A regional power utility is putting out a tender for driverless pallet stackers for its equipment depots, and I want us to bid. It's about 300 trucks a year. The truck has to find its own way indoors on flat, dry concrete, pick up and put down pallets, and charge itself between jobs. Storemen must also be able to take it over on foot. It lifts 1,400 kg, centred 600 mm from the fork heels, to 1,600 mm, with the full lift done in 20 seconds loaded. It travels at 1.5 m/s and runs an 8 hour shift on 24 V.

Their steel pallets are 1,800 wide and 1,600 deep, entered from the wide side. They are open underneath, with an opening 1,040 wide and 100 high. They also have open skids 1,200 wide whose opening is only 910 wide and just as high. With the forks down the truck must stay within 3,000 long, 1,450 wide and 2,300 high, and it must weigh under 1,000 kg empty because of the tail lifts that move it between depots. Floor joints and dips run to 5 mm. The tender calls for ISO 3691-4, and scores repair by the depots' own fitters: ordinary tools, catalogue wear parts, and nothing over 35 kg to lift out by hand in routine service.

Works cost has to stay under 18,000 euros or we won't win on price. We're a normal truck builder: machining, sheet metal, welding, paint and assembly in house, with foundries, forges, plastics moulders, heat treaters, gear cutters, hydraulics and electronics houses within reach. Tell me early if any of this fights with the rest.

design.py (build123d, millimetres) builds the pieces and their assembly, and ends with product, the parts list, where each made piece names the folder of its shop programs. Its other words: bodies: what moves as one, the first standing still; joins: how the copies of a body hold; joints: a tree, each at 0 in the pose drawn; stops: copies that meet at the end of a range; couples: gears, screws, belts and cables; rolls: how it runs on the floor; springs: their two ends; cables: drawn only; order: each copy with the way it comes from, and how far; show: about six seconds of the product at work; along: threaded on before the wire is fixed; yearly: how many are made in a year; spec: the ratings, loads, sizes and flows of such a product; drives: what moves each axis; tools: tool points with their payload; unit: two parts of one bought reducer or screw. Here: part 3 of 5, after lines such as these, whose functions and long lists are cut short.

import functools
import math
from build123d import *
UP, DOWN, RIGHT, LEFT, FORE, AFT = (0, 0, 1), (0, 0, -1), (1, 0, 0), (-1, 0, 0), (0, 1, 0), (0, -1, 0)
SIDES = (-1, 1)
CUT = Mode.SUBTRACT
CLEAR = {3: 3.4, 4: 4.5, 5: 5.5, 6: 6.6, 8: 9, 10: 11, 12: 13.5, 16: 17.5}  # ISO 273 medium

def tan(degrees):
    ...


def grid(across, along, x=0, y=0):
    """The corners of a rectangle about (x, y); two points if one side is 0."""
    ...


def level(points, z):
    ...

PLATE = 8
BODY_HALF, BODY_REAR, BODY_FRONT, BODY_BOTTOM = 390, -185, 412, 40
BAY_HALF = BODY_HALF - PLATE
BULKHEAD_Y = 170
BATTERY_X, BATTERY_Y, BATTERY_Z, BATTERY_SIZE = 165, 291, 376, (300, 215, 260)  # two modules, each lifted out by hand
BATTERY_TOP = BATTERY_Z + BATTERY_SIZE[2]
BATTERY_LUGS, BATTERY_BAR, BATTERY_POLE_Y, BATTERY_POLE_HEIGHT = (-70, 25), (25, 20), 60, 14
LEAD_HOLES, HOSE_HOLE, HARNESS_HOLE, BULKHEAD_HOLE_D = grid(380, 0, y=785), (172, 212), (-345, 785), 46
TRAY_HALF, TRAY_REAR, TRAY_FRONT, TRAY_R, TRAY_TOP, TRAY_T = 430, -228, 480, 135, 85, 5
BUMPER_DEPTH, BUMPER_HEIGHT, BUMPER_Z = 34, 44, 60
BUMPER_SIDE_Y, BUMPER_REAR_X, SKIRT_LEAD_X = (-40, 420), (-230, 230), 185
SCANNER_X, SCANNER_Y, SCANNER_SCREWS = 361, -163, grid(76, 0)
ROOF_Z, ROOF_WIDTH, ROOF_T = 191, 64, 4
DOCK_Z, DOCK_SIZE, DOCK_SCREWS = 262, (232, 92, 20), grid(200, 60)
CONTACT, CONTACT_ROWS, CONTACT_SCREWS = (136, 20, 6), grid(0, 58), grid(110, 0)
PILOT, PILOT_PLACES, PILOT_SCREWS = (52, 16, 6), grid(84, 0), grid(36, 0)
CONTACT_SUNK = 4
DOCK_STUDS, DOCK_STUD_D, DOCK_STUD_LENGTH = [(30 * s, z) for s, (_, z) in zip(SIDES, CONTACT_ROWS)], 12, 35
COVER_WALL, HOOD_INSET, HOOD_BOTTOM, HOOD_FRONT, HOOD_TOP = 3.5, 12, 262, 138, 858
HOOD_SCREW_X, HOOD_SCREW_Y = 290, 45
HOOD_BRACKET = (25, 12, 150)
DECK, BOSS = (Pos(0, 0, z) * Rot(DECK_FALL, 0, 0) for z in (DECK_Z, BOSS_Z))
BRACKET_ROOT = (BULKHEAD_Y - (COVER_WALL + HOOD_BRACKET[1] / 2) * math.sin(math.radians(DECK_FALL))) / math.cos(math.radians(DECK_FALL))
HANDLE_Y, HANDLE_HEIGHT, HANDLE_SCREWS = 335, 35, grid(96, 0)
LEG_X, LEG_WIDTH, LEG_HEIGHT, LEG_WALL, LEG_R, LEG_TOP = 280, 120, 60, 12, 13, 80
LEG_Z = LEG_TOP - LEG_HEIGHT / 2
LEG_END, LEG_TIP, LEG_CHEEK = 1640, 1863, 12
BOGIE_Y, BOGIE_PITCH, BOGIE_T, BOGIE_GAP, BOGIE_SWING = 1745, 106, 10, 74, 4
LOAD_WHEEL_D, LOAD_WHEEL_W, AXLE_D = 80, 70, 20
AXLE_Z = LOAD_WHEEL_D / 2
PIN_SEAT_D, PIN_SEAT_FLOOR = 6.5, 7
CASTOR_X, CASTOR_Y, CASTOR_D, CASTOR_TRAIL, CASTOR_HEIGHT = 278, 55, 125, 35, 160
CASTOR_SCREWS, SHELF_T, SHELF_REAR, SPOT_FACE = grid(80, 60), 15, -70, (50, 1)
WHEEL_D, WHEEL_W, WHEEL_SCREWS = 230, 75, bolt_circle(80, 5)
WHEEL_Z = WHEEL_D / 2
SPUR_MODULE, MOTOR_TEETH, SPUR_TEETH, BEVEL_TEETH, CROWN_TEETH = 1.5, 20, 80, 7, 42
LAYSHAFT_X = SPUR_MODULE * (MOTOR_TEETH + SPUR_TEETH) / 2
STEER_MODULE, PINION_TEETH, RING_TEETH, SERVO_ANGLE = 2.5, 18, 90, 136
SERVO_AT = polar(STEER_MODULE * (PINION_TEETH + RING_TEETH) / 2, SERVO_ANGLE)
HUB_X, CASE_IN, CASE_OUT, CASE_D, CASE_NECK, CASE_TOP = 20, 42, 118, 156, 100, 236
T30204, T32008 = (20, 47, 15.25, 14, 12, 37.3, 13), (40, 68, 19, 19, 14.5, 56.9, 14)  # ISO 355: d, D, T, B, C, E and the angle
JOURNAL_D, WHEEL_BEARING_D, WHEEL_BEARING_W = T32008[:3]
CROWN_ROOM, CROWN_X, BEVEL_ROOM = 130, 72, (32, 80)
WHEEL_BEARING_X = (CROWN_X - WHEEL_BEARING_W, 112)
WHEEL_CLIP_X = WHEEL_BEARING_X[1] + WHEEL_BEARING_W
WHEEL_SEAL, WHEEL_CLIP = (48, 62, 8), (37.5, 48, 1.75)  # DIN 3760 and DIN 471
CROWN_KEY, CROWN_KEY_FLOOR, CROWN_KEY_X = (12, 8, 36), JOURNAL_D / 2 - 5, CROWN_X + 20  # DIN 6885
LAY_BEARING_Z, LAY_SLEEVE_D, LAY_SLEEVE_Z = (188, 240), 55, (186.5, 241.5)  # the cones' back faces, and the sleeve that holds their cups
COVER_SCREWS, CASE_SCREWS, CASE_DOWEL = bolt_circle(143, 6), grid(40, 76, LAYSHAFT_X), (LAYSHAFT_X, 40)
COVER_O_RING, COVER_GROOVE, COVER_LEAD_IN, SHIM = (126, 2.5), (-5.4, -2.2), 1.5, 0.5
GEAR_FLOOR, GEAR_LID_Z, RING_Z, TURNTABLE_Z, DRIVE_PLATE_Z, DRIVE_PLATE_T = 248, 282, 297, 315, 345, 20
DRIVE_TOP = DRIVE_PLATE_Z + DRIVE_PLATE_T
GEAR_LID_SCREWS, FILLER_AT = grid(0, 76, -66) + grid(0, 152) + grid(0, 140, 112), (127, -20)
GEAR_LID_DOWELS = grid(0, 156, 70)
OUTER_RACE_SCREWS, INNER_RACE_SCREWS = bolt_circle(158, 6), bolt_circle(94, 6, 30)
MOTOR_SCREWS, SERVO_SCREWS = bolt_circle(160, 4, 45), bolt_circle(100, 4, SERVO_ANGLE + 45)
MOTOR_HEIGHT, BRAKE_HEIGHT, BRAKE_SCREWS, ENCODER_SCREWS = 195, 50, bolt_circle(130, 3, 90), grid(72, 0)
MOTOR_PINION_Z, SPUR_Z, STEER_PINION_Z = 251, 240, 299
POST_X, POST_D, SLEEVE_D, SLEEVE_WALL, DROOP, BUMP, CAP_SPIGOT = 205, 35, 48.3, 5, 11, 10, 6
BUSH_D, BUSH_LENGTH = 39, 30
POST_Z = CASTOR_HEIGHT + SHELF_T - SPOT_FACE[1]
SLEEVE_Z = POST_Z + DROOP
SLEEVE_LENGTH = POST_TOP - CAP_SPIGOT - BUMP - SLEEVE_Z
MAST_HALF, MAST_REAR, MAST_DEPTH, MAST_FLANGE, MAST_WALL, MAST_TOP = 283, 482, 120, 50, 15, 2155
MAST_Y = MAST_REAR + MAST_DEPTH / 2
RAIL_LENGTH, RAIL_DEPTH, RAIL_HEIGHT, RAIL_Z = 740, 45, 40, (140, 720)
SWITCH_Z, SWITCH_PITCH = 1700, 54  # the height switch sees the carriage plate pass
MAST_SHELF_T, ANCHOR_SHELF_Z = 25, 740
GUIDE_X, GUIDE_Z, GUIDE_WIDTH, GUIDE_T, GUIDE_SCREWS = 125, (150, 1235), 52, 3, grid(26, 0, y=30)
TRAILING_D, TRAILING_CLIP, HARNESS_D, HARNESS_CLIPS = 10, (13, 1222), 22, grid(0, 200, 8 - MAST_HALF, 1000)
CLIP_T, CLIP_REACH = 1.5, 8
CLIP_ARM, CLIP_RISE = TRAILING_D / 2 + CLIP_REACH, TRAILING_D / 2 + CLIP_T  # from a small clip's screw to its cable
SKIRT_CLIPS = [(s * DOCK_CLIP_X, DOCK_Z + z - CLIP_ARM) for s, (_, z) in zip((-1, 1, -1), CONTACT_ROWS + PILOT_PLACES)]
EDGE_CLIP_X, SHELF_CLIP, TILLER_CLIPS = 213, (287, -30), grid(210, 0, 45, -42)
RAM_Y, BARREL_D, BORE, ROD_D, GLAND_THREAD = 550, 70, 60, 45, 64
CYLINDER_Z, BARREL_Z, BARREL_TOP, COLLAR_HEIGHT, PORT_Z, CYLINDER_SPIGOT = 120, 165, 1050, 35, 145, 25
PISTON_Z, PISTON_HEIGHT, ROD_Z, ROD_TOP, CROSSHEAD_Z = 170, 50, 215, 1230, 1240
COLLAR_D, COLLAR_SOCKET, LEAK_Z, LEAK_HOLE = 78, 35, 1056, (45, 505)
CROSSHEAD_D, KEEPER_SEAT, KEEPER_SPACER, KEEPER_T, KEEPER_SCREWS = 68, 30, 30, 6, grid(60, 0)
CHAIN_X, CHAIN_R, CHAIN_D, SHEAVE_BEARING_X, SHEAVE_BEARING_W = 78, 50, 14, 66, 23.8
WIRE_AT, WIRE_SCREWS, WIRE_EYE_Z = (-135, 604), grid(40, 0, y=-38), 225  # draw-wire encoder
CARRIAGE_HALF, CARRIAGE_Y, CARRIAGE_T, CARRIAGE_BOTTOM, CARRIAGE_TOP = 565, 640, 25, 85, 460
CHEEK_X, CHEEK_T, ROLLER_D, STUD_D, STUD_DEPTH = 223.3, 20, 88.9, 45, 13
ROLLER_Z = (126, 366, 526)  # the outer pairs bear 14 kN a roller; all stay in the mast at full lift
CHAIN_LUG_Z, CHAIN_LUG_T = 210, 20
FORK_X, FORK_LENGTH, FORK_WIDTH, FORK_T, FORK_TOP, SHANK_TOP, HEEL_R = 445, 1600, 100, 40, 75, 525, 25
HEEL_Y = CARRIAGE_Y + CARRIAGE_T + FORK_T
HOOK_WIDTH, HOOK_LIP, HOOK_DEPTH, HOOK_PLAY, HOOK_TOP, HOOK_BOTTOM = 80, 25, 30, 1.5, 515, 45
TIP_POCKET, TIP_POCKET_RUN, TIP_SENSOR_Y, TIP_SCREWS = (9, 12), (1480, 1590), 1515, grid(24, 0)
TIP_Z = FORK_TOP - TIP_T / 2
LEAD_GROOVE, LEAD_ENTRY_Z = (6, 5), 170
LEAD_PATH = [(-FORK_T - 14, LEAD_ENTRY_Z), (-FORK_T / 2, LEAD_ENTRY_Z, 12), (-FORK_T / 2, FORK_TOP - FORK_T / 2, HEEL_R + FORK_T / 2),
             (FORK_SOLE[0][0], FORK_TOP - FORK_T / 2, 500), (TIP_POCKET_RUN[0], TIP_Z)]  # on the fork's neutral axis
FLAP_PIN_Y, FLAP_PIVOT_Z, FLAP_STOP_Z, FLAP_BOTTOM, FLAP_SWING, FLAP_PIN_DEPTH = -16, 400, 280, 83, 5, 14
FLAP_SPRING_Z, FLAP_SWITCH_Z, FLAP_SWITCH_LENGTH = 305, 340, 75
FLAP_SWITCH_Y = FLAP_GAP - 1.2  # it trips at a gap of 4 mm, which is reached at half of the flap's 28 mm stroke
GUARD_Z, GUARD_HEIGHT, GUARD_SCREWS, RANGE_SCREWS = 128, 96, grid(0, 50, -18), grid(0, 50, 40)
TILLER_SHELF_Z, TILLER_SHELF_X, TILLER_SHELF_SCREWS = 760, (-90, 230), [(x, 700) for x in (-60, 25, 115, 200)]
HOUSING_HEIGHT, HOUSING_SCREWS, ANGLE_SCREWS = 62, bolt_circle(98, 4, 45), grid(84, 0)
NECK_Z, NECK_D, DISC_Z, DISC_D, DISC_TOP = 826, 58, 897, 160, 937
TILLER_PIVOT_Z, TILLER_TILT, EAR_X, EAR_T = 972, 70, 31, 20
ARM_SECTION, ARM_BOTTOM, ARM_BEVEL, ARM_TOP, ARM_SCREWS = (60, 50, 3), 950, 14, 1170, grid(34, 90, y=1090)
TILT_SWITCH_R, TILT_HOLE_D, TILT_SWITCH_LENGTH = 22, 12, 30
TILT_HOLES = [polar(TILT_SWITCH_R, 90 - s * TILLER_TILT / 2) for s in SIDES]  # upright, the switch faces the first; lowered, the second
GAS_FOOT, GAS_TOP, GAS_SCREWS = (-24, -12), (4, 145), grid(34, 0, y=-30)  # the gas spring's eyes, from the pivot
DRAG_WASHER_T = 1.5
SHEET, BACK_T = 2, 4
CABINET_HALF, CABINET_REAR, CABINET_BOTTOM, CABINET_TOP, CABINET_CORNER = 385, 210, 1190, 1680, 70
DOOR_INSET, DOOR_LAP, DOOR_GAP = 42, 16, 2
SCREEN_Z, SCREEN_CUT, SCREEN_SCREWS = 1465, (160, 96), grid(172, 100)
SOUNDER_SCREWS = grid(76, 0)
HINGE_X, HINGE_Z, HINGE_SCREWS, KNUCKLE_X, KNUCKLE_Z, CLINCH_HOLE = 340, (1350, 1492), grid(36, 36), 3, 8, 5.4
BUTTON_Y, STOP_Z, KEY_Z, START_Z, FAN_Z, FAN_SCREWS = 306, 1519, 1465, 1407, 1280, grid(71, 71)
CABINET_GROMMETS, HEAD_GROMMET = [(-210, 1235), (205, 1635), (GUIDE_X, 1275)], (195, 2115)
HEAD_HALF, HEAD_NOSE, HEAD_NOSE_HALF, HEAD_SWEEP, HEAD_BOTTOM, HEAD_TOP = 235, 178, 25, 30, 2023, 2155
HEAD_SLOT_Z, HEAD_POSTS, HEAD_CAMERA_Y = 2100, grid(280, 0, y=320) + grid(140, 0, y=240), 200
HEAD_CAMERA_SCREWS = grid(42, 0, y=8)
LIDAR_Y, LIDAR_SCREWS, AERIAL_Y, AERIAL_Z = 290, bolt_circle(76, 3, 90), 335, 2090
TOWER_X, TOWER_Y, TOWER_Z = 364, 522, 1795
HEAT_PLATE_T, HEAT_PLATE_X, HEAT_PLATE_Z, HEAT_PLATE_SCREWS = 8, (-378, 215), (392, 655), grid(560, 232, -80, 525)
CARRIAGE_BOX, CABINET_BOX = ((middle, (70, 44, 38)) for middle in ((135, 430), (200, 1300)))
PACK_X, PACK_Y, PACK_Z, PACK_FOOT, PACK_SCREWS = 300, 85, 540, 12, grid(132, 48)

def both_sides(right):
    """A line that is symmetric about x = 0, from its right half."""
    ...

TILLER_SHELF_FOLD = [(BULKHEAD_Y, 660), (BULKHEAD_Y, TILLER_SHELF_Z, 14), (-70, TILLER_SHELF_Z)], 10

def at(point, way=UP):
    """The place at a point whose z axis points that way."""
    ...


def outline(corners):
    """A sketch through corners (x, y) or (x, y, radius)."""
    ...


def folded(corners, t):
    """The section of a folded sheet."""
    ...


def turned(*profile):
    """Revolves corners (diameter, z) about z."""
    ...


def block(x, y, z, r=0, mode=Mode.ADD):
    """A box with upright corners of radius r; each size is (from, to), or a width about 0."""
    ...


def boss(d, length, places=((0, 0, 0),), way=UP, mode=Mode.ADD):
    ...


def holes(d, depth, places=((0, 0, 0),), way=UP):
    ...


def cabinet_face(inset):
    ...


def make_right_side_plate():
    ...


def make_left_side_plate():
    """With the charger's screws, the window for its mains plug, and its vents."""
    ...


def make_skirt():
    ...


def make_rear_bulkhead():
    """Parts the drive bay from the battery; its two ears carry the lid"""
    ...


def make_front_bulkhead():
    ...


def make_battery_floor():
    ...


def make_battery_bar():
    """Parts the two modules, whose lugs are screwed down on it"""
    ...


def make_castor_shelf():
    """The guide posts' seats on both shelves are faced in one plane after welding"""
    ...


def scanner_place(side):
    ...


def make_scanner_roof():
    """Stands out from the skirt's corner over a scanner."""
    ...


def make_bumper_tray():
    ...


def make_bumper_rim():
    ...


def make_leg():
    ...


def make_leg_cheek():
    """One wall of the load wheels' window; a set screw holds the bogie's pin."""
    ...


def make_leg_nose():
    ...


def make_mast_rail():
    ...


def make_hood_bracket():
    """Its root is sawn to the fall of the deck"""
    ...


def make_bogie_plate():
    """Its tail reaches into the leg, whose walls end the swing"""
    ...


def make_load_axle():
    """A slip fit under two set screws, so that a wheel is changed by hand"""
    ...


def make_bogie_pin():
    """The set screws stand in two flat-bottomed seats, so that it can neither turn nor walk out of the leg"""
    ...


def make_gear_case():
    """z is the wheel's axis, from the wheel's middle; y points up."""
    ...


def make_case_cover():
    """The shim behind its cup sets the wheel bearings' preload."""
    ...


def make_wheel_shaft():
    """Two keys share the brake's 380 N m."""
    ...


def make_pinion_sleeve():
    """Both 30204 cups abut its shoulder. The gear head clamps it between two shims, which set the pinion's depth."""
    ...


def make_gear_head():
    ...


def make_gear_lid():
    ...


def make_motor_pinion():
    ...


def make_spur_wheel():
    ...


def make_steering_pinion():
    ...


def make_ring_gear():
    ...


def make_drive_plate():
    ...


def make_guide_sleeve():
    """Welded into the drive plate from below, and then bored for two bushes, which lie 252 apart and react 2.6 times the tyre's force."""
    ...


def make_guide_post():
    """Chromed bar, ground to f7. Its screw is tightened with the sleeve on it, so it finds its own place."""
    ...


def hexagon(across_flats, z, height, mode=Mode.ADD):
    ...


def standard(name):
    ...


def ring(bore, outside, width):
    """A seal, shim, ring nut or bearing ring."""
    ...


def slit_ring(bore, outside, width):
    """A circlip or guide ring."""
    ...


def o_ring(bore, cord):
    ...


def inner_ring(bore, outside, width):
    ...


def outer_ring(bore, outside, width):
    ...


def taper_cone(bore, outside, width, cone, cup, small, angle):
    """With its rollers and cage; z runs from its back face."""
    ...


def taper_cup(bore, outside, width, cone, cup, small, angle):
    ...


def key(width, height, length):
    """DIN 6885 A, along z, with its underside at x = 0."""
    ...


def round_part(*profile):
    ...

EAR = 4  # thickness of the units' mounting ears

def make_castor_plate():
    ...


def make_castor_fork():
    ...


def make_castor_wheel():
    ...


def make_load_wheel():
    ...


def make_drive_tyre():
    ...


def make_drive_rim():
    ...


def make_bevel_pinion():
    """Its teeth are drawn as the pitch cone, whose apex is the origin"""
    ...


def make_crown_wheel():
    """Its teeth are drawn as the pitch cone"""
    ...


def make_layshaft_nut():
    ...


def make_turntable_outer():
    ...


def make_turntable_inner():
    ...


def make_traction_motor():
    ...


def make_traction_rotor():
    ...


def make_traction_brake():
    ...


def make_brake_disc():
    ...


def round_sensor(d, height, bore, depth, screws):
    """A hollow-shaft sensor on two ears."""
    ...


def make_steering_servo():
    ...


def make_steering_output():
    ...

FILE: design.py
def spring_pin(length):
    """ISO 8752, 8 mm, as driven in: its slot is shut."""
    return round_part((5, 0), (7, 0), (8, 1.5), (8, length - 1.5), (7, length), (5, length))


def barrel_switch(d, length):
    return round_part((0, 0), (d, 0), (d, length), (0, length))


def make_tip_sensor():
    with BuildPart() as sensor:
        block(40, 8, (0, 8), 1)
        holes(CLEAR[3], 8, TIP_SCREWS)
    return sensor.part


def make_leak_elbow():
    """z = 0 at the collar's wall; the tube leaves toward -y."""
    with BuildPart() as elbow:
        boss(8, 6, way=DOWN)
        hexagon(10, 0, 4)
        block(12, (-18, 6), (4, 16), 2)
        holes(5, 20, [(0, 0, -6)])
        holes(4, 18, [(0, 0, 10)], AFT)
    return elbow.part


def make_range_sensor():
    with BuildPart() as sensor:
        block((6, 78), 84, (0, 66), 5)
        holes(6, 12, RANGE_SCREWS)
    return sensor.part


def make_gas_spring():
    """z runs from the rod's eye to the tube's. It works on an arm of 22 to 27 mm: 6.5 N m upright and 8.8 lowered, against 5.1 of weight"""
    length = math.dist(GAS_FOOT, GAS_TOP)
    with BuildPart() as spring:
        turned((0, 6), (6, 6), (6, length - 85), (15, length - 85, 2), (15, length - 12, 2), (6, length - 12), (6, length - 6), (0, length - 6))
        boss(15, 8, [(-4, 0, 0)], RIGHT)
        boss(15, 16, [(-8, 0, length)], RIGHT)
        holes(8.1, 16, [(-8, 0, z) for z in (0, length)], RIGHT)
    return spring.part


def make_gas_bracket():
    """z = 0 on the tiller's disc"""
    y, z = GAS_FOOT[0], TILLER_PIVOT_Z + GAS_FOOT[1] - DISC_TOP
    with BuildPart() as bracket:
        block(48, (-40, -18), (0, 3), 4)
        extrude(Plane.YZ * outline([(-40, 3), (-18, 3), (y + 8, z + 8, 6), (y - 8, z + 8, 6)]), 7.5, both=True)
        block(9, 100, (3, 50), mode=CUT)
        holes(8, 15, [(-7.5, y, z)], RIGHT)
        holes(CLEAR[6], 3, GAS_SCREWS)
    return bracket.part


def make_drag_spring():
    """Four waves between the drag washer and the stop bar: 120 N give the swivel 1 N m of drag"""
    strip = 0.6
    crest = NECK_Z - TILLER_SHELF_Z - HOUSING_HEIGHT - DRAG_WASHER_T - strip + 0.2
    wave = both_sides([(2, crest), (21, 0), (24, 0), (30, crest), (36, crest)])
    with BuildPart() as spring:
        extrude(Plane.XZ * outline(wave + [(x, z + strip) for x, z in wave[::-1]]), 36, both=True)
        add(ring(59, 69, 4), mode=Mode.INTERSECT)
    return spring.part


@functools.cache
def make_tiller_head():
    """z = 0 at the top of the arm, which takes its shank; the shank is slotted for the gas spring and its pin."""
    (wide, deep, wall), eye = ARM_SECTION, TILLER_PIVOT_Z + GAS_TOP[1] - ARM_TOP
    with BuildPart() as head:
        for z, y, across, through in ((0, 0, 70, 58), (36, -8, 112, 74), (90, -14, 100, 82), (150, -18, 102, 80), (190, -16, 96, 66)):
            with BuildSketch(Plane.XY.offset(z)):
                with Locations((0, y)):
                    RectangleRounded(across, through, 16)
        loft()
        for s in SIDES:
            with BuildLine() as loop:
                FilletPolyline(*[(s * x, -18, z) for x, z in ((35, 162), (182, 162), (158, 52), (35, 30))], radius=45)
            with BuildSketch(Plane(loop.line @ 0, z_dir=loop.line % 0)):
                Circle(14)
            sweep()
        block(wide - 2 * wall - 0.4, (wall - deep / 2, deep / 2 - wall - 0.4), (-140, 0), 5)
        block(18, (-deep, GAS_TOP[0] + 10), (-140, eye + 10), mode=CUT)
        block(wide, (GAS_TOP[0] - 4.5, GAS_TOP[0] + 4.5), (-140, eye + 5), mode=CUT)
        holes(6, 14, [(x, wall - deep / 2, z - ARM_TOP) for x, z in ARM_SCREWS], FORE)
    return head.part


def make_belly_switch():
    with BuildPart() as switch:
        extrude(Plane.YZ * outline([(-52, 190), (16, 190), (16, 238, 20), (-46, 238, 34)]), 46, both=True)
        fillet(switch.edges().filter_by(lambda edge: abs(edge.center().X) > 45 and edge.center().Z > 191), 10)
    return switch.part


def make_butterfly():
    """Both throttle wings and the bar between them."""
    with BuildPart() as lever:
        block(124, (-68, -50), (148, 174), 5)
        for s in SIDES:
            extrude(Plane.YZ.offset(s * 54) * outline([(-64, 138, 8), (-42, 138, 8), (-38, 180, 6), (22, 182, 6), (22, 198, 6), (-64, 194, 14)]), s * 24)
        add(make_tiller_head(), mode=CUT)
    return lever.part


def panel_device(*front):
    """A 22 mm panel device; front is its profile outside the panel."""
    return round_part((0, -45), (20, -45), (20, -14), (22, -14), (22, 0), *front)


def make_key_switch():
    with BuildPart() as switch:
        add(panel_device((29, 0), (29, 10, 2), (0, 10)))
        block(3, 22, (10, 36), 1)
    return switch.part


def make_latch():
    with BuildPart() as latch:
        with BuildSketch():
            SlotOverall(138, 30, rotation=90)
        extrude(amount=8)
        fillet(latch.edges().group_by(Axis.Z)[-1], 3)
        boss(16, 3, [(0, -44, 8)])
        boss(22, 14, way=DOWN)
        holes(12, 22, [(0, 0, -14)])
    return latch.part


def make_latch_handle():
    with BuildPart() as handle:
        block(18, (-28, 60), (8.1, 12), 8)
        boss(11.9, 23.2, [(0, 0, -14.2)])
        block(6, 6, (-17, -14))
        holes(4, 10, [(0, 0, -17)])
    return handle.part


def make_latch_cam():
    """Cranked to bear behind the cabinet's frame; its ramps draw the door onto the gasket"""
    grip = -2 * SHEET - DOOR_GAP - 3.2
    with BuildPart() as cam:
        extrude(Plane.XZ * folded([(-48, grip), (-26, grip), (-18, -17.2), (10, -17.2)], 3), 9, both=True)
        for s in SIDES:
            extrude(Plane.YZ.offset(-48) * outline([(s * 3, grip + 3), (s * 9, grip + 1.2), (s * 9, grip + 3)]), 30, dir=RIGHT, mode=CUT)
        block(6.1, 6.1, (-18, -14), mode=CUT)
    return cam.part


def make_door_gasket():
    """As thick as it is sold; the shut door squeezes it by a third"""
    with BuildPart() as gasket:
        extrude(cabinet_face(DOOR_INSET + 3), 3)
        extrude(cabinet_face(DOOR_INSET + 13), 3, mode=CUT)
    return gasket.part


def make_screen():
    with BuildPart() as screen:
        block(186, 118, (0, 10), 5)
        block(SCREEN_CUT[0] - 2, SCREEN_CUT[1] - 2, (-30, 0), 3)
        block(154, 86, (9, 10), mode=CUT)
        holes(4, 9, SCREEN_SCREWS)
    return screen.part


def make_screen_glass():
    with BuildPart() as glass:
        block(154, 86, (9, 10))
    return glass.part


def make_hinge():
    """The leaf on the frame, with the outer knuckles and the pin."""
    step = SHEET + DOOR_GAP
    with BuildPart() as hinge:
        block((11, 27), 60, (-step, EAR), 2)
        for s in SIDES:
            block((5, 14), (s * 15.2, s * 30), (0, KNUCKLE_Z))
            boss(14, 14.8, [(KNUCKLE_X, s * 15.2, KNUCKLE_Z)], (0, s, 0))
        boss(5.9, 60, [(KNUCKLE_X, -30, KNUCKLE_Z)], FORE)
        holes(CLEAR[4], EAR + step, level(HINGE_SCREWS, -step))
    return hinge.part


def make_hinge_leaf():
    with BuildPart() as leaf:
        block((-27, -5), 60, (0, EAR), 2)
        block((-8, 1), 30, (0, KNUCKLE_Z))
        boss(14, 30, [(KNUCKLE_X, -15, KNUCKLE_Z)], FORE)
        holes(6, 30, [(KNUCKLE_X, -15, KNUCKLE_Z)], FORE)
        holes(CLEAR[4], EAR, HINGE_SCREWS)
    return leaf.part


def make_fan():
    with BuildPart() as fan:
        block(80, 80, (0, 25), 4)
        holes(76, 25)
        boss(32, 25)
        with Locations((0, 0, 13)), PolarLocations(27, 7):
            Box(24, 18, 1.5, rotation=(40, 0, 0))
        holes(4, 25, FAN_SCREWS)
    return fan.part


def make_fan_guard():
    with BuildPart() as guard:
        with BuildSketch():
            for r in range(38, 0, -8):
                Circle(r)
                Circle(r - 1.6, mode=CUT)
            with PolarLocations(27, 4, 45):
                Rectangle(44, 1.6)
            with Locations(*FAN_SCREWS):
                Circle(4.5)
        extrude(amount=SHEET)
        holes(CLEAR[4], SHEET, FAN_SCREWS)
    return guard.part


def make_sounder():
    with BuildPart() as sounder:
        turned((0, 8), (58, 0), (66, 0), (66, 8), (40, 18), (40, 28), (0, 28))
        for s in SIDES:
            block((s * 30, s * 45), 14, (0, 8), 2)
        holes(4, 8, SOUNDER_SCREWS)
    return sounder.part


def make_standoff():
    with BuildPart() as standoff:
        hexagon(5.5, 0, 10)
        boss(3, BACK_T, way=DOWN)
        holes(3, 7, [(0, 0, 10)], DOWN)
    return standoff.part


def make_depth_camera():
    with BuildPart() as camera:
        block(24, 26, (0, 112), 5)
        block(54, (0, 16), (0, 8), 3)
        holes(4, 8, HEAD_CAMERA_SCREWS)
    return camera.part


def make_lidar():
    with BuildPart() as lidar:
        turned((0, 0), (100, 0), (100, 16), (96, 18), (96, 56), (100, 58), (100, 76, 8), (0, 76))
        holes(4, 8, LIDAR_SCREWS)
    return lidar.part


def grommet(bore, hole, wall):
    lip = hole + 6
    return round_part((bore, -3), (lip, -3, 1), (lip, 0), (hole, 0), (hole, wall), (hole + 2.5, wall), (hole - 1, wall + 3), (bore, wall + 3))


def p_clip(bore, m):
    """Its screw is at the origin, and the cable runs along y."""
    middle = -bore / 2 - CLIP_REACH
    with BuildPart() as clip:
        block((middle, 5.5), 12, (0, CLIP_T))
        for d, mode in ((bore + 2 * CLIP_T - 0.2, Mode.ADD), (bore + 0.2, CUT)):
            boss(d, 12, [(middle, -6, bore / 2 + CLIP_T)], FORE, mode)
        holes(CLEAR[m], CLIP_T)
    return clip.part


# ======================================================================================== Places

B6204, B6205, B3206 = (20, 47, 14), (25, 52, 15), (30, 62, SHEAVE_BEARING_W)
AXLES = [(s * LEG_X, BOGIE_Y + y, AXLE_Z) for s in SIDES for y, _ in grid(BOGIE_PITCH, 0)]
ROLLERS = [(s, z) for s in SIDES for z in ROLLER_Z]
ANCHORS = [(s * CHAIN_X, y, z, t) for y, z, t in ((RAM_Y - CHAIN_R, ANCHOR_SHELF_Z, MAST_SHELF_T), (RAM_Y + CHAIN_R, CHAIN_LUG_Z, CHAIN_LUG_T)) for s in SIDES]
ANCHOR_RISE = 65
BAY_FACE, BACK_FACE, DOOR_FACE = BULKHEAD_Y - HEAT_PLATE_T, BODY_FRONT - BACK_T, CABINET_REAR - DOOR_GAP - SHEET
GLAND_Z = BARREL_TOP + COLLAR_HEIGHT
BRAKE_Z = DRIVE_TOP + MOTOR_HEIGHT


# ======================================================================================== Cables, hose and chains

HARNESS_X, HARNESS_Y = HARNESS_CLIPS[0][0] + HARNESS_D / 2 + CLIP_REACH, MAST_REAR - HARNESS_D / 2 - CLIP_T
TRAILING_Y, TRAILING_R = MAST_REAR + GUIDE_T + CLIP_T + TRAILING_D / 2, 64

def cable(d, finish, *way):
    """A run through corners (x, y, z), rounded to three diameters, or (x, y, z, radius); a body's name stands before the corners that move with it."""
    body, corners = "frame", []
    for item in way:
        if isinstance(item, str):
            body = item
        else:
            corners.append((body, Vector(item[:3]), (*item, 3 * d)[3]))
    ways = [(b[1] - a[1]).normalized() for a, b in zip(corners, corners[1:])]
    through = [[*corners[0][:2], ways[0]]]
    for (body, corner, radius), before, after in zip(corners[1:], ways, ways[1:]):
        setback = radius * tan(before.get_angle(after) / 2)
        through += [[body, corner - before * setback, before], [body, corner + after * setback, after]]
    return {"d": d, "finish": finish, "through": through + [[*corners[-1][:2], ways[-1]]]}


def in_the_clips(x, z):
    """Up the left upright and in through the cabinet's grommet; x and z set a cable beside its neighbours."""
    gx, gz = CABINET_GROMMETS[0]
    return ((HARNESS_X + x, HARNESS_Y - z, 865), (HARNESS_X + x, HARNESS_Y - z, 1125), (gx + x, HARNESS_Y - z, 1185), (gx + x, HARNESS_Y - z, gz - z),
            (gx + x, 384 - z, gz - z))


def up_the_mast(x, z):
    """From the drive bay, past the battery's left end, to the clips."""
    hx, hz = HARNESS_HOLE
    return (hx + x, 125 - z, 730), (hx + x, 125 - z, hz + z), (hx + x, HARNESS_Y - z - x, hz + z), *in_the_clips(x, z)


def up_to_head(x, z):
    (gx, gz), (hx, hz) = CABINET_GROMMETS[1], HEAD_GROMMET
    return (gx + x, 385 - z, gz - 40), (gx + x, 385 - z, gz + z), (gx + x, 436 - z, gz + z), (hx + x, 436 - z, hz - z), (hx + x, 362 + z, hz - z)


def under_the_shelf(y):
    """Across the drive bay, in the two clips under the tiller's shelf; y sets a cable beside its neighbour."""
    (left, clip_y), (right, _) = TILLER_CLIPS
    return [(x, clip_y - CLIP_ARM + y, TILLER_SHELF_Z - TILLER_SHELF_FOLD[1] - CLIP_RISE) for x in (right + 50 + 4 * y, left - 52 + 2.4 * y)]


# Rails
#   Power, 24 V, 180 Ah: two modules in parallel, 400 A isolator, 300 A fuse and 400 A main contactor, in 50 mm2, for 262 A rated and
#     410 A for seconds. 250 A contactor and 35 mm2 to the pump: its series motor slows to 10 L/min at 120 bar, which is 2.4 kW at the shaft
#     and 125 A (160 A at relief). 125 A fuse and 16 mm2 to traction (80 A, peak 200 A); 40 A fuse and 4 mm2 to steering (22 A, peak 50 A).
#     Neither pole touches the chassis.
#   Control, 24 V, 8 A: 15 A fuse ahead of the main contactor, harness, and the isolated converter, which the key switch turns on;
#     it feeds the computer and the safety controller, and through them the radio, the safety module and all sensors.
#   Charge, 29 V: dock contacts (90 A), charge contactor and 125 A fuse; or the on-board charger (30 A), on the left module's poles.
# Drivers and inputs
#   The trunk cable takes the computer's CAN and the safety bus from the safety controller to the safety module in the drive bay.
#   Traction motor and first encoder output: traction controller. Steering servo and first encoder channel: steering driver.
#     Each gets CAN and two safe-torque-off channels from the safety module.
#   Safety module, in: scanners, bumper, tiller head, tilt switch, tiller encoder, second outputs of the traction and steering encoders,
#     dock pilots, charger interlock, BMS, and the contactors' mirror contacts. Out: the three contactors, and the brake and lowering valve,
#     whose feeds from the traction controller pass its contacts.
#   Safety controller, in: stop buttons, height encoder, height switch and, by the carriage's terminal box, the trailing cable and the
#     junction box, the range sensors, tip sensors and flap switches.
#   A stop takes the torque off, opens the main and pump contactors, and cuts the brake and valve coils. So does a mains cord in the
#     charger, and in manual travel a tiller within 15 degrees of either end; pulling the tiller down ends automatic travel. Speed and steering
#     angle choose the scanners' fields. Forks first, or with the forks over 300 mm, speed is held to 0.3 m/s (ISO 3691-4). If the height
#     stands still with the lowering valve open, the chains are going slack, and the valve shuts.
#   Pump motor: pump contactor. Tower lamp and sounder: signal board. Fan: converter. Screen and start button: vehicle computer.
#   Lidar, depth camera, pallet camera and aerials: network radio.
# Small sensors and coils come with their leads on; cable ties and the sealant over the fork tips' leads are left out
PLUS, LEAD, PHASE = "red rubber", "black rubber", "orange rubber"
POLE_Z, (REAR_POLE, FRONT_POLE) = BATTERY_TOP + BATTERY_POLE_HEIGHT, (BATTERY_Y + s * BATTERY_POLE_Y for s in SIDES)
SKIRT_Y, EDGE_X, EDGE_Y = BODY_REAR + PLATE + CLIP_RISE, EDGE_CLIP_X - CLIP_ARM, SHELF_REAR - CLIP_RISE
SHELF_RUN_X, SHELF_RUN_Z = -SHELF_CLIP[0] - CLIP_ARM, CASTOR_HEIGHT + SHELF_T + CLIP_RISE
CABLES = [
    cable(14, PLUS, (190, FRONT_POLE, POLE_Z), (190, FRONT_POLE, 781), (190, 70, 781)),  # battery to isolator
    *[cable(12, colour, (s * 165, FRONT_POLE, POLE_Z), (s * 165, FRONT_POLE, z), (-s * 165, REAR_POLE, z), (-s * 165, REAR_POLE, POLE_Z))
      for s, z, colour in ((1, 700, PLUS), (-1, 720, LEAD))],  # module to module
    cable(14, PLUS, (206, 40, 782), (257, 40, 782), (257, 32, 692), (170, 32, 692), (170, 144, 692), (170, 144, 637)),  # isolator to fuse
    cable(14, PLUS, (152, 142, 615), (116, 142, 615)),  # fuse to main contactor
    cable(12, PLUS, (60, 130, 615), (28, 130, 615)),  # main contactor to pump contactor
    cable(12, PLUS, (5, 122, 625), (5, 122, 722), (190, 122, 722), (214, 85, 716), (243, 85, 716)),  # pump contactor to pump
    cable(12, LEAD, (243, 85, 736), (-110, 85, 736), (-190, 85, 785), (-190, FRONT_POLE, 785), (-190, FRONT_POLE, POLE_Z)),  # pump to battery
    cable(9, PLUS, (88, 146, 638), (88, 146, 688), (-238, 146, 688), (-238, 146, 652)),  # main contactor, by its fuse, to traction controller
    cable(9, PLUS, (-284, 148, 628), (-284, 148, 610)),
    cable(9, LEAD, (-250, 110, 610), (-250, 110, 680), (-202, 120, 785), (-202, 240, 785), (-208, FRONT_POLE, 785), (-208, FRONT_POLE, POLE_Z)),  # its return
    *[cable(9, PHASE, (-270, 92, z), (-270, -84, z), "drive plate", (-40, -84, z)) for z in (504, 520, 536)],  # traction motor
    cable(6, LEAD, (-240, 92, 598), (-240, 60, 598), (-240, 0, 630), "drive plate", (-80, -80, 630), (-20.5, -20.5, 630)),  # traction encoder, first output
    cable(5, LEAD, (-69, 124, 622), (-69, 75, 622), "drive plate", (0, 75, 630), (0, 29, 630)),  # second output
    cable(5, LEAD, (-160, 124, 622), (-160, 70, 622), (-160, 0, 590), "drive plate", (-58, 0, 590)),  # brake
    cable(5, LEAD, (320, -18, 540), (320, -52, 540), (210, -52, 640), *under_the_shelf(2.5), (-106, 20, 694), (-106, 133, 694), (-106, 133, 653)),  # lowering valve
    cable(8, LEAD, (-156, 148, 609), (-156, 148, 565), (-205, 148, 565)),  # traction controller: CAN, safe torque off, brake and valve feeds
    cable(6, LEAD, (-70, 134, 609), (-70, 134, 502), (36, 134, 502), (56, 134, 482), (80, 134, 482)),  # steering driver: CAN and safe torque off
    cable(6, PLUS, (102, 148, 554), (102, 148, 536)),  # main contactor, by its fuse, to steering driver
    cable(6, PLUS, (148, 148, 512), (148, 148, 495)),
    cable(6, LEAD, (80, 152, 404), (-225, 152, 404), (-225, 152, 430)),
    cable(8, PHASE, (111, 117, 478), (111, 84, 478), "drive plate", (-20, 90, 478), (-67, 90, 478)),  # steering servo and its encoder
    cable(4, LEAD, (-147, 124, 622), (-147, SERVO_AT[1], 622), "drive plate", (*SERVO_AT, 622), (*SERVO_AT, 596)),  # second channel
    cable(9, PLUS, (60, SKIRT_Y, 291), (105, SKIRT_Y, 291), (150, -140, 291), (150, -140, 438), (128, 60, 438), (64, 70, 438), (64, 130, 438),
          (28, 130, 438)),  # dock to charge contactor, and by its fuse to the main fuse
    cable(9, PLUS, (5, 149, 493), (5, 149, 512)),
    cable(9, PLUS, (25, 138, 524), (25, 100, 524), (168, 90, 524), (168, 90, 582), (168, 126, 582)),
    cable(9, LEAD, (-60, SKIRT_Y, 233), (-150, SKIRT_Y, 233), (SHELF_RUN_X, -100, SHELF_RUN_Z), (SHELF_RUN_X, 130, SHELF_RUN_Z), (SHELF_RUN_X, 130, 430)),  # dock return
    *[cable(4, LEAD, (x, -201, DOCK_Z + z), (x, SKIRT_Y, DOCK_Z + z), (-105, SKIRT_Y, DOCK_Z + z), (pin - 20, -140, DOCK_Z + z), (pin - 20, -140, 652),
            (pin, 60, 652), (pin, 90, 642), (pin, 124, 642)) for (x, _), z, pin in zip(PILOT_PLACES, (-2.2, 2.2), (-134, -121))],  # dock pilots
    *[cable(7, colour, (-335, y, 620), (-335, y, 700), (-223, y, 700), (-223, y, POLE_Z)) for y, colour in ((REAR_POLE, PLUS), (FRONT_POLE, LEAD))],  # charger
    cable(4, LEAD, (-335, 260, 620), (-335, 260, 730), (-190, 260, 773), (-190, 133, 773), (-142, 133, 720), (-142, 133, 653)),  # its interlock
    cable(4, LEAD, (-130, BATTERY_Y, BATTERY_TOP), (-130, BATTERY_Y, 740), (-179, 240, 780), (-179, 133, 780), (-130, 133, 725), (-130, 133, 653)),  # BMS
    cable(4, LEAD, *[(x, BATTERY_Y, z) for x, z in both_sides([(105, 685), (105, BATTERY_TOP)])]),
    cable(4, LEAD, (-59, 148, 644), (-30, 148, 644), (0, 148, 630), (60, 148, 630)),  # contactor coils and mirror contacts
    cable(4, LEAD, (-59, 148, 617), (-18, 148, 617)),
    cable(4, LEAD, (-84, 150, 609), (-84, 150, 482), (-18, 150, 482)),
    *[cable(5, LEAD, (s * SCANNER_X, SCANNER_Y, TRAY_TOP), (s * SCANNER_X, SCANNER_Y, BUMPER_Z), (s * 290, -207, BUMPER_Z), (s * SKIRT_LEAD_X - 2, -207, BUMPER_Z),
            (s * SKIRT_LEAD_X - 2, -140, BUMPER_Z), (s * EDGE_X - 2.3, EDGE_Y, BUMPER_Z), (s * EDGE_X - 2.3, EDGE_Y, 440), *onward)
      for s, onward in ((-1, [(-202, -104, 485), (-202, -104, 652), (-160, 60, 652), (-160, 90, 642), (-160, 124, 642)]),
                        (1, [*under_the_shelf(-2.5), (-118, 20, 694), (-118, 133, 694), (-118, 133, 653)]))],  # scanners
    cable(4, LEAD, (4 - SKIRT_LEAD_X, TRAY_REAR - TRAY_T, BUMPER_Z), (4 - SKIRT_LEAD_X, -140, BUMPER_Z), (2.7 - EDGE_X, EDGE_Y, BUMPER_Z), (2.7 - EDGE_X, EDGE_Y, 440),
          (-196, -104, 485), (-196, -104, 652), (-147, 60, 652), (-147, 90, 642), (-147, 124, 642)),  # bumper
    cable(5, LEAD, "tiller", (13, -16, 1030), "tiller base", (13, -16, 955), (0, -2, 925), "frame", (0, -2, 684), (-94, 10, 684), (-94, 133, 684),
          (-94, 133, 653)),  # tiller head
    cable(3.5, LEAD, "tiller base", *[(x, TILT_HOLES[0][0], TILLER_PIVOT_Z + TILT_HOLES[0][1]) for x in (EAR_X + TILT_SWITCH_LENGTH, 75)], (60, 30, 941),
          (52, 56, 940), (0, 56, 939.5), (0, 3.5, 939.5), "frame", (0, 3.5, 694), (-82, 40, 694), (-82, 133, 694), (-82, 133, 653)),  # tilt switch
    cable(4, LEAD, (0, 35, 742), (0, 62, 742), (-70, 62, 700), (-70, 133, 700), (-70, 133, 653)),  # tiller encoder
    cable(5, PLUS, (162, 126, 622), (162, 100, 622), (145, 102, 712), (-185, 102, 712), (-245, 70, 700), (-339, 70, 690), *up_the_mast(6, 3.5),
          (-200, 380.5, 1285), (-200, 380.5, 1315)),  # control supply
    cable(5, LEAD, (-339, 128.5, 610), *up_the_mast(6, -3.5)[1:], (-204, 394, 1285), (-204, 394, 1315)),
    cable(10, LEAD, (-157, 133, 653), (-157, 133, 705), (-310, 152, 705), (-362, 140, 690), *up_the_mast(-4, 2)[1:-1], (-214, 345, 1233), (-20, 345, 1233),
          (-20, 384, 1420), (80, 384, 1420), (80, 384, 1470)),  # trunk
    cable(5, LEAD, (-135, 576, 165), (-135, 530, 165), (-135, 505, 200), (-135, 476, 200), (-279, 476, 200), (-279, 479, 830), *in_the_clips(-1, -7)[:-1],
          (-211, 366, 1242), (-60, 366, 1242), (-60, 352, 1425), (105, 352, 1425), (105, 352, 1470)),  # height encoder
    cable(1.2, "steel", (WIRE_AT[0], 622, CYLINDER_Z + 56), "carriage", (WIRE_AT[0], 622, WIRE_EYE_Z - 3)),  # its draw wire
    cable(TRAILING_D, LEAD, (200, 370, 1292), (200, 322, 1292), (GUIDE_X, 322, 1275), (GUIDE_X, TRAILING_Y, 1275),
          "ram", (GUIDE_X, TRAILING_Y, 340, TRAILING_R), (GUIDE_X, 620, 340, TRAILING_R),
          "carriage", (GUIDE_X, 620, 408)),  # trailing cable to the carriage; its loop hangs free and rises with the ram
    cable(8, LEAD, (206, 380, 1322), (206, 380, 1385), (150, 380, 1425), (150, 380, 1470)),  # junction box to safety controller
    cable(5, LEAD, (224, 385, 1322), (224, 385, 1342), (255, 385, 1372), (255, 385, 1395)),  # and to radio
    cable(4, LEAD, "carriage", (109, 630, 408), (109, 630, 394), (100, 652, 340), (100, 652, 268), (46, 652, 268)),  # pallet camera
    *[run for s, side in ((-1, 100), (1, 170)) for fork, flank in [(s * FORK_X, s * FORK_X + FORK_WIDTH / 2)] for run in (
        cable(4, LEAD, "carriage", (side, 630, 417), (side + s * 20, 630, 417), (side + s * 20, 630, 390), (s * 550, 630, 390), (s * 550, 635, 215),
              (s * 585, 635, 200), (s * 585, 670, 195), (s * 585, 670, 170)),  # range sensor
        cable(4, LEAD, "carriage", (side, 617, 417), (side + s * 20, 617, 417), (side + s * 20, 624, 384), (fork, 624, 384), (fork, 624, FLAP_SWITCH_Z),
              (fork, HEEL_Y + FLAP_SWITCH_Y - FLAP_SWITCH_LENGTH, FLAP_SWITCH_Z)),  # flap switch
        cable(4, LEAD, "carriage", (side, 624, 443), (side + s * 27, 624, 443), (side + s * 27, 636, 377), (s * 335, 636, 377), (s * 335, 632, LEAD_ENTRY_Z),
              (flank - 2.5, 632, LEAD_ENTRY_Z), *[(flank - 2.5, HEEL_Y + y, *rest) for y, *rest in LEAD_PATH[1:]],
              (flank - 7, HEEL_Y + TIP_SENSOR_Y - 20, TIP_Z)))],  # tip sensor
    *[cable(4, colour, (x, 390, 1405), (x, 390, 1450)) for x, colour in ((-170, PLUS), (-150, LEAD))],  # converter to computer
    *[cable(3, colour, (x, 398, 1405), (x, 398, z), (pin, 398, z), (pin, 398, 1470)) for x, z, pin, colour in ((-112, 1438, 100, PLUS), (-100, 1432, 112, LEAD))],  # and safety controller
    cable(6, LEAD, (0, 380, 1545), (50, 380, 1545)),  # computer to safety controller
    cable(6, LEAD, (-14, 364, 1450), (-14, 364, 1412), (120, 364, 1412), (190, 364, 1465), (205, 385, 1465), (230, 385, 1465)),  # computer to radio
    *[cable(3, colour, (-80, 392, start), (-55, 392, start), (-5, 392, z), (26, 392, z)) for start, z, colour in ((1392, 1357, PLUS), (1380, 1352, LEAD))],  # converter to signal board
    cable(5, LEAD, (-40, 380, 1450), (-40, 380, 1332), (-5, 392, 1332), (26, 392, 1332)),  # computer to signal board
    cable(4, LEAD, (134, 392, 1330), (190, 392, 1330), (190, 340, 1330), (305, 340, 1330), (305, 340, 1500), (305, 300, 1500), (305, 300, 1300),
          "door", (305, 230, 1300), (305, 230, 1500), (266, 262, 1540), (266, 262, 1571), (266, 236, 1571)),  # sounder, with a hanging loop at the hinges
    cable(5, LEAD, (134, 392, 1345), (205, 398, 1345), (205, 398, 1635), (205, 450, 1635), (300, 450, 1660), (TOWER_X, TOWER_Y, 1700),
          (TOWER_X, TOWER_Y, TOWER_Z - 14)),  # tower lamp
    *[cable(5, LEAD, (s * 340, BUTTON_Y, STOP_Z), (110 + s * 30, BUTTON_Y, STOP_Z), (110 + s * 30, 338, STOP_Z)) for s in SIDES],  # stop buttons
    cable(4, LEAD, (-340, BUTTON_Y, KEY_Z), (-300, BUTTON_Y, KEY_Z), (-300, 385, 1390), (-240, 385, 1390)),  # key switch
    cable(4, LEAD, (-340, BUTTON_Y, START_Z), (-280, BUTTON_Y, START_Z), (-280, 380, 1490), (-220, 380, 1490)),  # start button
    cable(4, LEAD, (-370, BUTTON_Y + 40, FAN_Z), (-370, 385, FAN_Z), (-300, 385, 1330), (-240, 385, 1330)),  # fan
    cable(6, LEAD, "door", (79, 226, SCREEN_Z), (280, 226, SCREEN_Z), (280, 226, 1290), "frame", (280, 290, 1290), (280, 290, 1490), (28, 290, 1490),
          (28, 370, 1490), (0, 370, 1490)),  # screen, with a hanging loop at the hinges
    cable(4, LEAD, (-294, MAST_Y - 19, SWITCH_Z), (-294, 424, SWITCH_Z - 50), (193, 424, 1640), (193, 385, 1640), (140, 385, 1640), (140, 385, 1570)),  # height switch
    cable(6, LEAD, (246, 385, 1485), (246, 385, 1510), *up_to_head(-8, -3), (0, LIDAR_Y, 2118), (0, LIDAR_Y, HEAD_TOP)),  # lidar
    cable(5, LEAD, (263, 385, 1485), (263, 385, 1520), *up_to_head(-5, 7), (100, 372, 2090), (0, 260, 2090), (0, HEAD_CAMERA_Y + 13, 2090)),  # depth camera
    cable(3, LEAD, (280, 385, 1485), (280, 385, 1530), *up_to_head(5, 8), (196, 356, AERIAL_Z - 12), (-190, 356, AERIAL_Z), (-190, AERIAL_Y, AERIAL_Z), (10 - HEAD_HALF, AERIAL_Y, AERIAL_Z)),  # aerials
    cable(3, LEAD, (295, 385, 1485), (295, 385, 1540), *up_to_head(9, 0), (204, AERIAL_Y, AERIAL_Z), (HEAD_HALF - 10, AERIAL_Y, AERIAL_Z)),
    cable(14, LEAD, (233, 75, PACK_Z), (183, 75, PACK_Z), (189, 100, 330), *[(HOSE_HOLE[0], y, HOSE_HOLE[1]) for y in (112, 505)],
          (HOSE_HOLE[0], RAM_Y, PORT_Z), (54, RAM_Y, PORT_Z)),  # pressure hose, DN8
    cable(6, LEAD, *[(0, RAM_Y - COLLAR_D / 2 - 10, z) for z in (LEAK_Z - 18, 920)], (*LEAK_HOLE, 820), (*LEAK_HOLE, 300), (LEAK_HOLE[0], 465, 225),
          (178, 465, 225), (178, 145, 224), (215, 130, 300), (212, PACK_Y, 470), (PACK_X - 60, PACK_Y, 470)),  # leak line, to the top of the tank
    *[cable(CHAIN_D, "blackened steel", (x, RAM_Y - CHAIN_R, ANCHOR_SHELF_Z + ANCHOR_RISE + 30), "ram", (x, RAM_Y - CHAIN_R, CROSSHEAD_Z + CHAIN_R, CHAIN_R - 1),
            (x, RAM_Y + CHAIN_R, CROSSHEAD_Z + CHAIN_R, CHAIN_R - 1), "carriage", (x, RAM_Y + CHAIN_R, CHAIN_LUG_Z + ANCHOR_RISE + 30))
      for x in (-CHAIN_X, CHAIN_X)],  # leaf chains BL534, drawn without their links
]
LEAD_ENDS = [(run["d"], run["through"][k][1], run["through"][k][2] * s) for run in CABLES for k, s in ((0, 1), (-1, -1))]


# ======================================================================================== Assembly

def fit(name, place, points, z=0, way=UP):
    """Copies of a standard part on a hole pattern of that place."""
    return [place * at(p, way) * standard(name) for p in level(points, z)]


def each(piece, places):
    return [place * piece for place in places]


def handed(z, t):
    """The places of a flat piece that is drawn for the right side, and turned over for the left."""
    return [Pos(0, 0, z + t) * Rot(0, 180, 0), Pos(0, 0, z)]


@functools.cache
def connector(d):
    """A unit's socket with its key, and the lead's plug on it; on a power lead, the terminal and its boot. They are drawn mated"""
    with BuildPart() as part:
        turned((0, -1.5), (d + 4, -1.5), (d + 4, 2.5), (d + 6, 2.5), (d + 6, 6), (d + 3, 8), (d + 0.4, 8), (d + 0.4, 0), (0, 0))
        block(1.6, (d / 2 + 1, d / 2 + 2.8), (-1.5, 2.5))
    return part.part


def wired(piece, *places):
    """Copies of a bought unit, with a connector wherever a lead ends on it."""
    with BuildPart() as whole:
        add(piece)
        for frame in map(Plane, places):
            for d, point, way in LEAD_ENDS:
                end, beyond = (frame.to_local_coords(p) for p in (point, point + way))
                if end.length < 800 and piece.distance_to(end) < 0.6 and whole.part.distance_to(end + (beyond - end) * 14) > 10:
                    add(Plane(end, z_dir=beyond - end) * connector(d))
    return each(whole.part, places)


if __name__ == "__main__":
    truck = Location()
    wheel = at((0, 0, WHEEL_Z), RIGHT)
    layshaft = Pos(LAYSHAFT_X, 0) * Rot(0, 0, 180 / SPUR_TEETH)
    servo_shaft = Pos(SERVO_AT) * Rot(0, 0, SERVO_ANGLE + 180 / PINION_TEETH)
    castors = [Pos(s * CASTOR_X, CASTOR_Y, CASTOR_HEIGHT) for s in SIDES]
    wheel_ends = [at((x + s * LOAD_WHEEL_W / 2, y, z), (-s, 0, 0)) for x, y, z in AXLES for s in SIDES]
    rollers = [at((s * CHEEK_X, MAST_Y, z), (s, 0, 0)) for s, z in ROLLERS]
    sheaves = [at((s * SHEAVE_BEARING_X, RAM_Y, CROSSHEAD_Z), (s, 0, 0)) for s in SIDES]
    heels = [Pos(s * FORK_X, HEEL_Y) for s in SIDES]
    forks = [heel * at((-FORK_WIDTH / 2, 0, 0), RIGHT) for heel in heels]
    hooks = [fork * Pos(0, 0, (FORK_WIDTH - HOOK_WIDTH) / 2) for fork in forks]
    tips = [fork * Pos(TIP_SENSOR_Y, TIP_Z, FORK_WIDTH - TIP_POCKET[1]) for fork in forks]
    flap_pivot = Pos(0, FLAP_PIN_Y, FLAP_PIVOT_Z)
    wheel_bearings = [wheel * at((0, 0, CROWN_X), DOWN), wheel * Pos(0, 0, WHEEL_BEARING_X[1])]
    lay_bearings = [layshaft * at((0, 0, z), way) for z, way in zip(LAY_BEARING_Z, (UP, DOWN))]
    keeper, lid_handle = Pos(0, RAM_Y, CROSSHEAD_Z + KEEPER_SEAT), Pos(0, HANDLE_Y, HOOD_TOP)
    guards = [Pos(s * CARRIAGE_HALF, CARRIAGE_Y, GUARD_Z) * Rot(0, 90 - 90 * s, 0) for s in SIDES]
    scanners = [Pos(0, 0, TRAY_TOP) * scanner_place(s) for s in SIDES]
    dock = at((0, BODY_REAR, DOCK_Z), AFT)
    studs = [dock * Pos(*p, DOCK_SIZE[2] - CONTACT_SUNK + CONTACT[2] - DOCK_STUD_LENGTH) for p in DOCK_STUDS]
    lugs = [stud * Rot(180, 0, turn) for stud, turn in zip(studs, (180, 0))]
    bay, back, door = (at((0, y, 0), AFT) for y in (BAY_FACE, BACK_FACE, DOOR_FACE))
    stop_buttons = [at((s * CABINET_HALF, BUTTON_Y, STOP_Z), (s, 0, 0)) for s in SIDES]
    key_switch, start_button, fan = (at((-CABINET_HALF, BUTTON_Y, z), LEFT) for z in (KEY_Z, START_Z, FAN_Z))
    height_switch = at((-MAST_HALF, MAST_Y, SWITCH_Z), LEFT)
    carriage_box = at((0, CARRIAGE_Y, 0), AFT) * Pos(CARRIAGE_BOX[0])
    mast_back, guide = (at((x, MAST_REAR, 0), AFT) for x in (0, GUIDE_X))
    tower = Pos(TOWER_X, TOWER_Y, TOWER_Z)
    backrest = Pos(0, CARRIAGE_Y + CARRIAGE_T / 2)
    tiller_bearings = [Pos(0, 0, TILLER_SHELF_Z + z) for z in (-4, HOUSING_HEIGHT - 15)]
    pivot = at((0, 0, TILLER_PIVOT_Z), RIGHT)
    clips = [guide * at((*TRAILING_CLIP, -GUIDE_T), DOWN), *[at((x, BODY_REAR + PLATE, z), FORE) * Rot(0, 0, 90) for x, z in SKIRT_CLIPS],
             *[at((s * EDGE_CLIP_X, SHELF_REAR, CASTOR_HEIGHT + SHELF_T / 2), AFT) * Rot(0, 0, 90 - 90 * s) for s in SIDES],
             Pos(-SHELF_CLIP[0], SHELF_CLIP[1], CASTOR_HEIGHT + SHELF_T),
             *[at((*p, TILLER_SHELF_Z - TILLER_SHELF_FOLD[1]), DOWN) * Rot(0, 0, -90) for p in TILLER_CLIPS]]

    assembly = Compound(children=[
        *each(make_leg(), [at((s * LEG_X, BULKHEAD_Y, LEG_Z), FORE) for s in SIDES]),  # Leg
        *each(make_leg_cheek(), [at((s * LEG_X + x, BOGIE_Y, AXLE_Z), RIGHT) for s in SIDES for x in (-LEG_WIDTH / 2, LEG_WIDTH / 2 - LEG_CHEEK)]),  # Leg cheek
        *each(make_leg_nose(), [at((s * LEG_X, LEG_TIP, LEG_Z), AFT) for s in SIDES]),  # Leg nose
        at((0, BULKHEAD_Y + PLATE, 0), AFT) * make_rear_bulkhead(),  # Rear bulkhead-1
        at((0, BODY_FRONT, 0), AFT) * make_front_bulkhead(),  # Front bulkhead-1
        Pos(0, 0, BATTERY_Z - PLATE) * make_battery_floor(),  # Battery floor-1
        at((0, BATTERY_Y, BATTERY_TOP - EAR - BATTERY_BAR[1] / 2), AFT) * make_battery_bar(),  # Battery bar-1
        at((-BODY_HALF, 0, 0), RIGHT) * make_left_side_plate(),  # Left side plate-1
        at((BAY_HALF, 0, 0), RIGHT) * make_right_side_plate(),  # Right side plate-1
        *each(make_castor_shelf(), handed(CASTOR_HEIGHT, SHELF_T)),  # Castor shelf
        truck * make_skirt(),  # Skirt-1
        *each(make_scanner_roof(), handed(ROOF_Z, ROOF_T)),  # Scanner roof
        Pos(0, 0, TRAY_TOP - TRAY_T) * make_bumper_tray(),  # Bumper tray-1
        truck * make_bumper_rim(),  # Bumper rim-1
        *each(make_mast_rail(), [at((0, BODY_FRONT + RAIL_DEPTH / 2, z), RIGHT) for z in RAIL_Z]),  # Mast rail
        *each(make_hood_bracket(), [DECK * at((s * HOOD_SCREW_X, BRACKET_ROOT, -COVER_WALL - HOOD_BRACKET[1] / 2), AFT) for s in SIDES]),  # Hood bracket

        *each(make_bogie_plate(), [at((s * LEG_X + x, BOGIE_Y, AXLE_Z), RIGHT) for s in SIDES for x in (-BOGIE_GAP / 2 - BOGIE_T, BOGIE_GAP / 2)]),  # Bogie plate
        *each(make_load_axle(), [at(p, RIGHT) for p in AXLES]),  # Load axle
        *each(make_load_wheel(), [at(p, RIGHT) for p in AXLES]),  # Load wheel
        *each(inner_ring(*B6204), wheel_ends),  # Load bearing inner
        *each(outer_ring(*B6204), wheel_ends),  # Load bearing outer
        *each(ring(AXLE_D + 0.1, 28, 2), [end * Pos(0, 0, -2) for end in wheel_ends]),  # Support ring
        *fit("Axle set screw", truck, [p for x, y, _ in AXLES for p in grid(BOGIE_GAP + BOGIE_T, 0, x, y)], AXLE_Z + AXLE_D / 2 + 8),  # Axle set screw
        *each(make_bogie_pin(), [at((s * LEG_X, BOGIE_Y, AXLE_Z), RIGHT) for s in SIDES]),  # Bogie pin
        *fit("Bogie set screw", truck, [p for s in SIDES for p in grid(LEG_WIDTH - LEG_CHEEK, 0, s * LEG_X, BOGIE_Y)], AXLE_Z + PIN_SEAT_FLOOR + 12),  # Bogie set screw
        *each(make_castor_plate(), castors),  # Castor plate
        *each(make_castor_fork(), castors),  # Castor fork
        *each(make_castor_wheel(), [at((s * CASTOR_X, CASTOR_Y + CASTOR_TRAIL, CASTOR_D / 2), RIGHT) for s in SIDES]),  # Castor wheel
        *[screw for castor in castors for screw in fit("Castor screw", castor, CASTOR_SCREWS, -6, DOWN)],  # Castor screw

        wheel * make_gear_case(),  # Gear case-1
        wheel * Pos(0, 0, CASE_OUT) * make_case_cover(),  # Case cover-1
        wheel * Pos(0, 0, CASE_OUT + sum(COVER_GROOVE) / 2) * o_ring(*COVER_O_RING),  # Cover O-ring-1
        *each(ring(55, WHEEL_BEARING_D - 0.2, SHIM), [wheel * Pos(0, 0, x) for x in (WHEEL_BEARING_X[0] - SHIM, WHEEL_CLIP_X)]),  # Wheel shim
        *each(ring(45, 54.8, SHIM), [Pos(LAYSHAFT_X, 0, z) for z in (LAY_SLEEVE_Z[0] - SHIM, LAY_SLEEVE_Z[1])]),  # Bearing shim
        *fit("Cover screw", wheel, COVER_SCREWS, CASE_OUT + 8),  # Cover screw
        wheel * Pos(0, 0, CASE_IN) * ring(*WHEEL_SEAL),  # Wheel seal-1
        *each(taper_cone(*T32008), wheel_bearings),  # Wheel bearing inner
        *each(taper_cup(*T32008), wheel_bearings),  # Wheel bearing outer
        wheel * make_wheel_shaft(),  # Wheel shaft-1
        *each(key(*CROWN_KEY), [wheel * Rot(0, 0, turn) * Pos(CROWN_KEY_FLOOR, 0, CROWN_KEY_X) for turn in (0, 180)]),  # Crown key
        wheel * make_crown_wheel(),  # Crown wheel-1
        wheel * Pos(0, 0, WHEEL_CLIP_X) * slit_ring(*WHEEL_CLIP),  # Wheel circlip-1
        wheel * make_drive_rim(),  # Drive rim-1
        wheel * make_drive_tyre(),  # Drive tyre-1
        *fit("Wheel screw", wheel, WHEEL_SCREWS, 4, DOWN),  # Wheel screw
        layshaft * Pos(0, 0, WHEEL_Z) * make_bevel_pinion(),  # Bevel pinion-1
        *each(taper_cone(*T30204), lay_bearings),  # Layshaft bearing inner
        *each(taper_cup(*T30204), lay_bearings),  # Layshaft bearing outer
        Pos(LAYSHAFT_X, 0) * make_pinion_sleeve(),  # Pinion sleeve-1
        layshaft * Pos(6.5, 0, SPUR_Z + 14) * key(6, 6, 22),  # Spur key-1
        layshaft * Pos(0, 0, SPUR_Z) * make_spur_wheel(),  # Spur wheel-1
        layshaft * Pos(0, 0, SPUR_Z + 28) * make_layshaft_nut(),  # Layshaft nut-1
        *each(standard("Case dowel"), [Pos(p) for p in level([CASE_DOWEL], CASE_TOP - 10) + level(GEAR_LID_DOWELS, GEAR_LID_Z - 10)]),  # Case dowel
        Pos(0, 0, CASE_TOP) * make_gear_head(),  # Gear head-1
        *fit("Case screw", truck, CASE_SCREWS, GEAR_FLOOR),  # Case screw
        Pos(0, 0, GEAR_LID_Z) * make_gear_lid(),  # Gear lid-1
        *fit("Gear lid screw", truck, GEAR_LID_SCREWS, CASE_TOP, DOWN),  # Gear lid screw
        Pos(*FILLER_AT, RING_Z) * round_part((0, -10), (10, -10), (10, 0), (16, 0), (16, 10, 2), (0, 10)),  # Breather plug-1
        Pos(0, 0, RING_Z - 10) * ring(20, 35, 7),  # Motor seal-1
        Pos(0, 0, RING_Z) * make_ring_gear(),  # Ring gear-1
        Pos(0, 0, TURNTABLE_Z) * make_turntable_outer(),  # Turntable outer-1
        Pos(0, 0, TURNTABLE_Z) * make_turntable_inner(),  # Turntable inner-1

        *fit("Outer race screw", truck, OUTER_RACE_SCREWS, TURNTABLE_Z + 17),  # Outer race screw
        Pos(0, 0, DRIVE_PLATE_Z) * make_drive_plate(),  # Drive plate-1
        *fit("Inner race screw", truck, INNER_RACE_SCREWS, DRIVE_TOP),  # Inner race screw
        *wired(make_traction_motor(), Pos(0, 0, DRIVE_TOP)),  # Traction motor
        Pos(0, 0, DRIVE_TOP) * make_traction_rotor(),  # Traction rotor-1
        *fit("Motor screw", truck, MOTOR_SCREWS, DRIVE_TOP + 10),  # Motor screw
        Pos(4, 0, MOTOR_PINION_Z + 10) * key(5, 5, 16),  # Motor key-1
        Pos(0, 0, MOTOR_PINION_Z) * make_motor_pinion(),  # Motor pinion-1
        Pos(0, 0, MOTOR_PINION_Z - 1) * slit_ring(13.4, 19, 1),  # Motor circlip-1
        Pos(6.5, 0, BRAKE_Z + 13) * key(6, 6, 22),  # Brake key-1
        Pos(0, 0, BRAKE_Z) * make_traction_brake(),  # Traction brake-1
        Pos(0, 0, BRAKE_Z) * make_brake_disc(),  # Brake disc-1
        *fit("Brake screw", truck, BRAKE_SCREWS, BRAKE_Z + 8),  # Brake screw
        *wired(round_sensor(58, 34, 20.1, 22, ENCODER_SCREWS), Pos(0, 0, BRAKE_Z + BRAKE_HEIGHT)),  # Traction encoder
        *fit("Encoder screw", truck, ENCODER_SCREWS, BRAKE_Z + BRAKE_HEIGHT + EAR),  # Encoder screw
        *wired(make_steering_servo(), Pos(*SERVO_AT, DRIVE_TOP)),  # Steering servo
        servo_shaft * Pos(0, 0, DRIVE_TOP) * make_steering_output(),  # Steering output-1
        servo_shaft * Pos(6.5, 0, STEER_PINION_Z + 17) * key(6, 6, 22),  # Steering key-1
        servo_shaft * Pos(0, 0, STEER_PINION_Z) * make_steering_pinion(),  # Steering pinion-1
        servo_shaft * at((-18, 0, STEER_PINION_Z + 27), LEFT) * standard("Pinion set screw"),  # Pinion set screw-1
        *fit("Servo screw", Pos(SERVO_AT), SERVO_SCREWS, DRIVE_TOP + 10),  # Servo screw
        *each(make_guide_sleeve(), [Pos(s * POST_X, 0, SLEEVE_Z) for s in SIDES]),  # Guide sleeve
        *each(ring(POST_D + 0.1, BUSH_D + 0.06, BUSH_LENGTH), [Pos(s * POST_X, 0, SLEEVE_Z + z)
                                                               for s in SIDES for z in (1, SLEEVE_LENGTH - BUSH_LENGTH - 1)]),  # Guide bush
        *each(make_guide_post(), [Pos(s * POST_X, 0, POST_Z) for s in SIDES]),  # Guide post
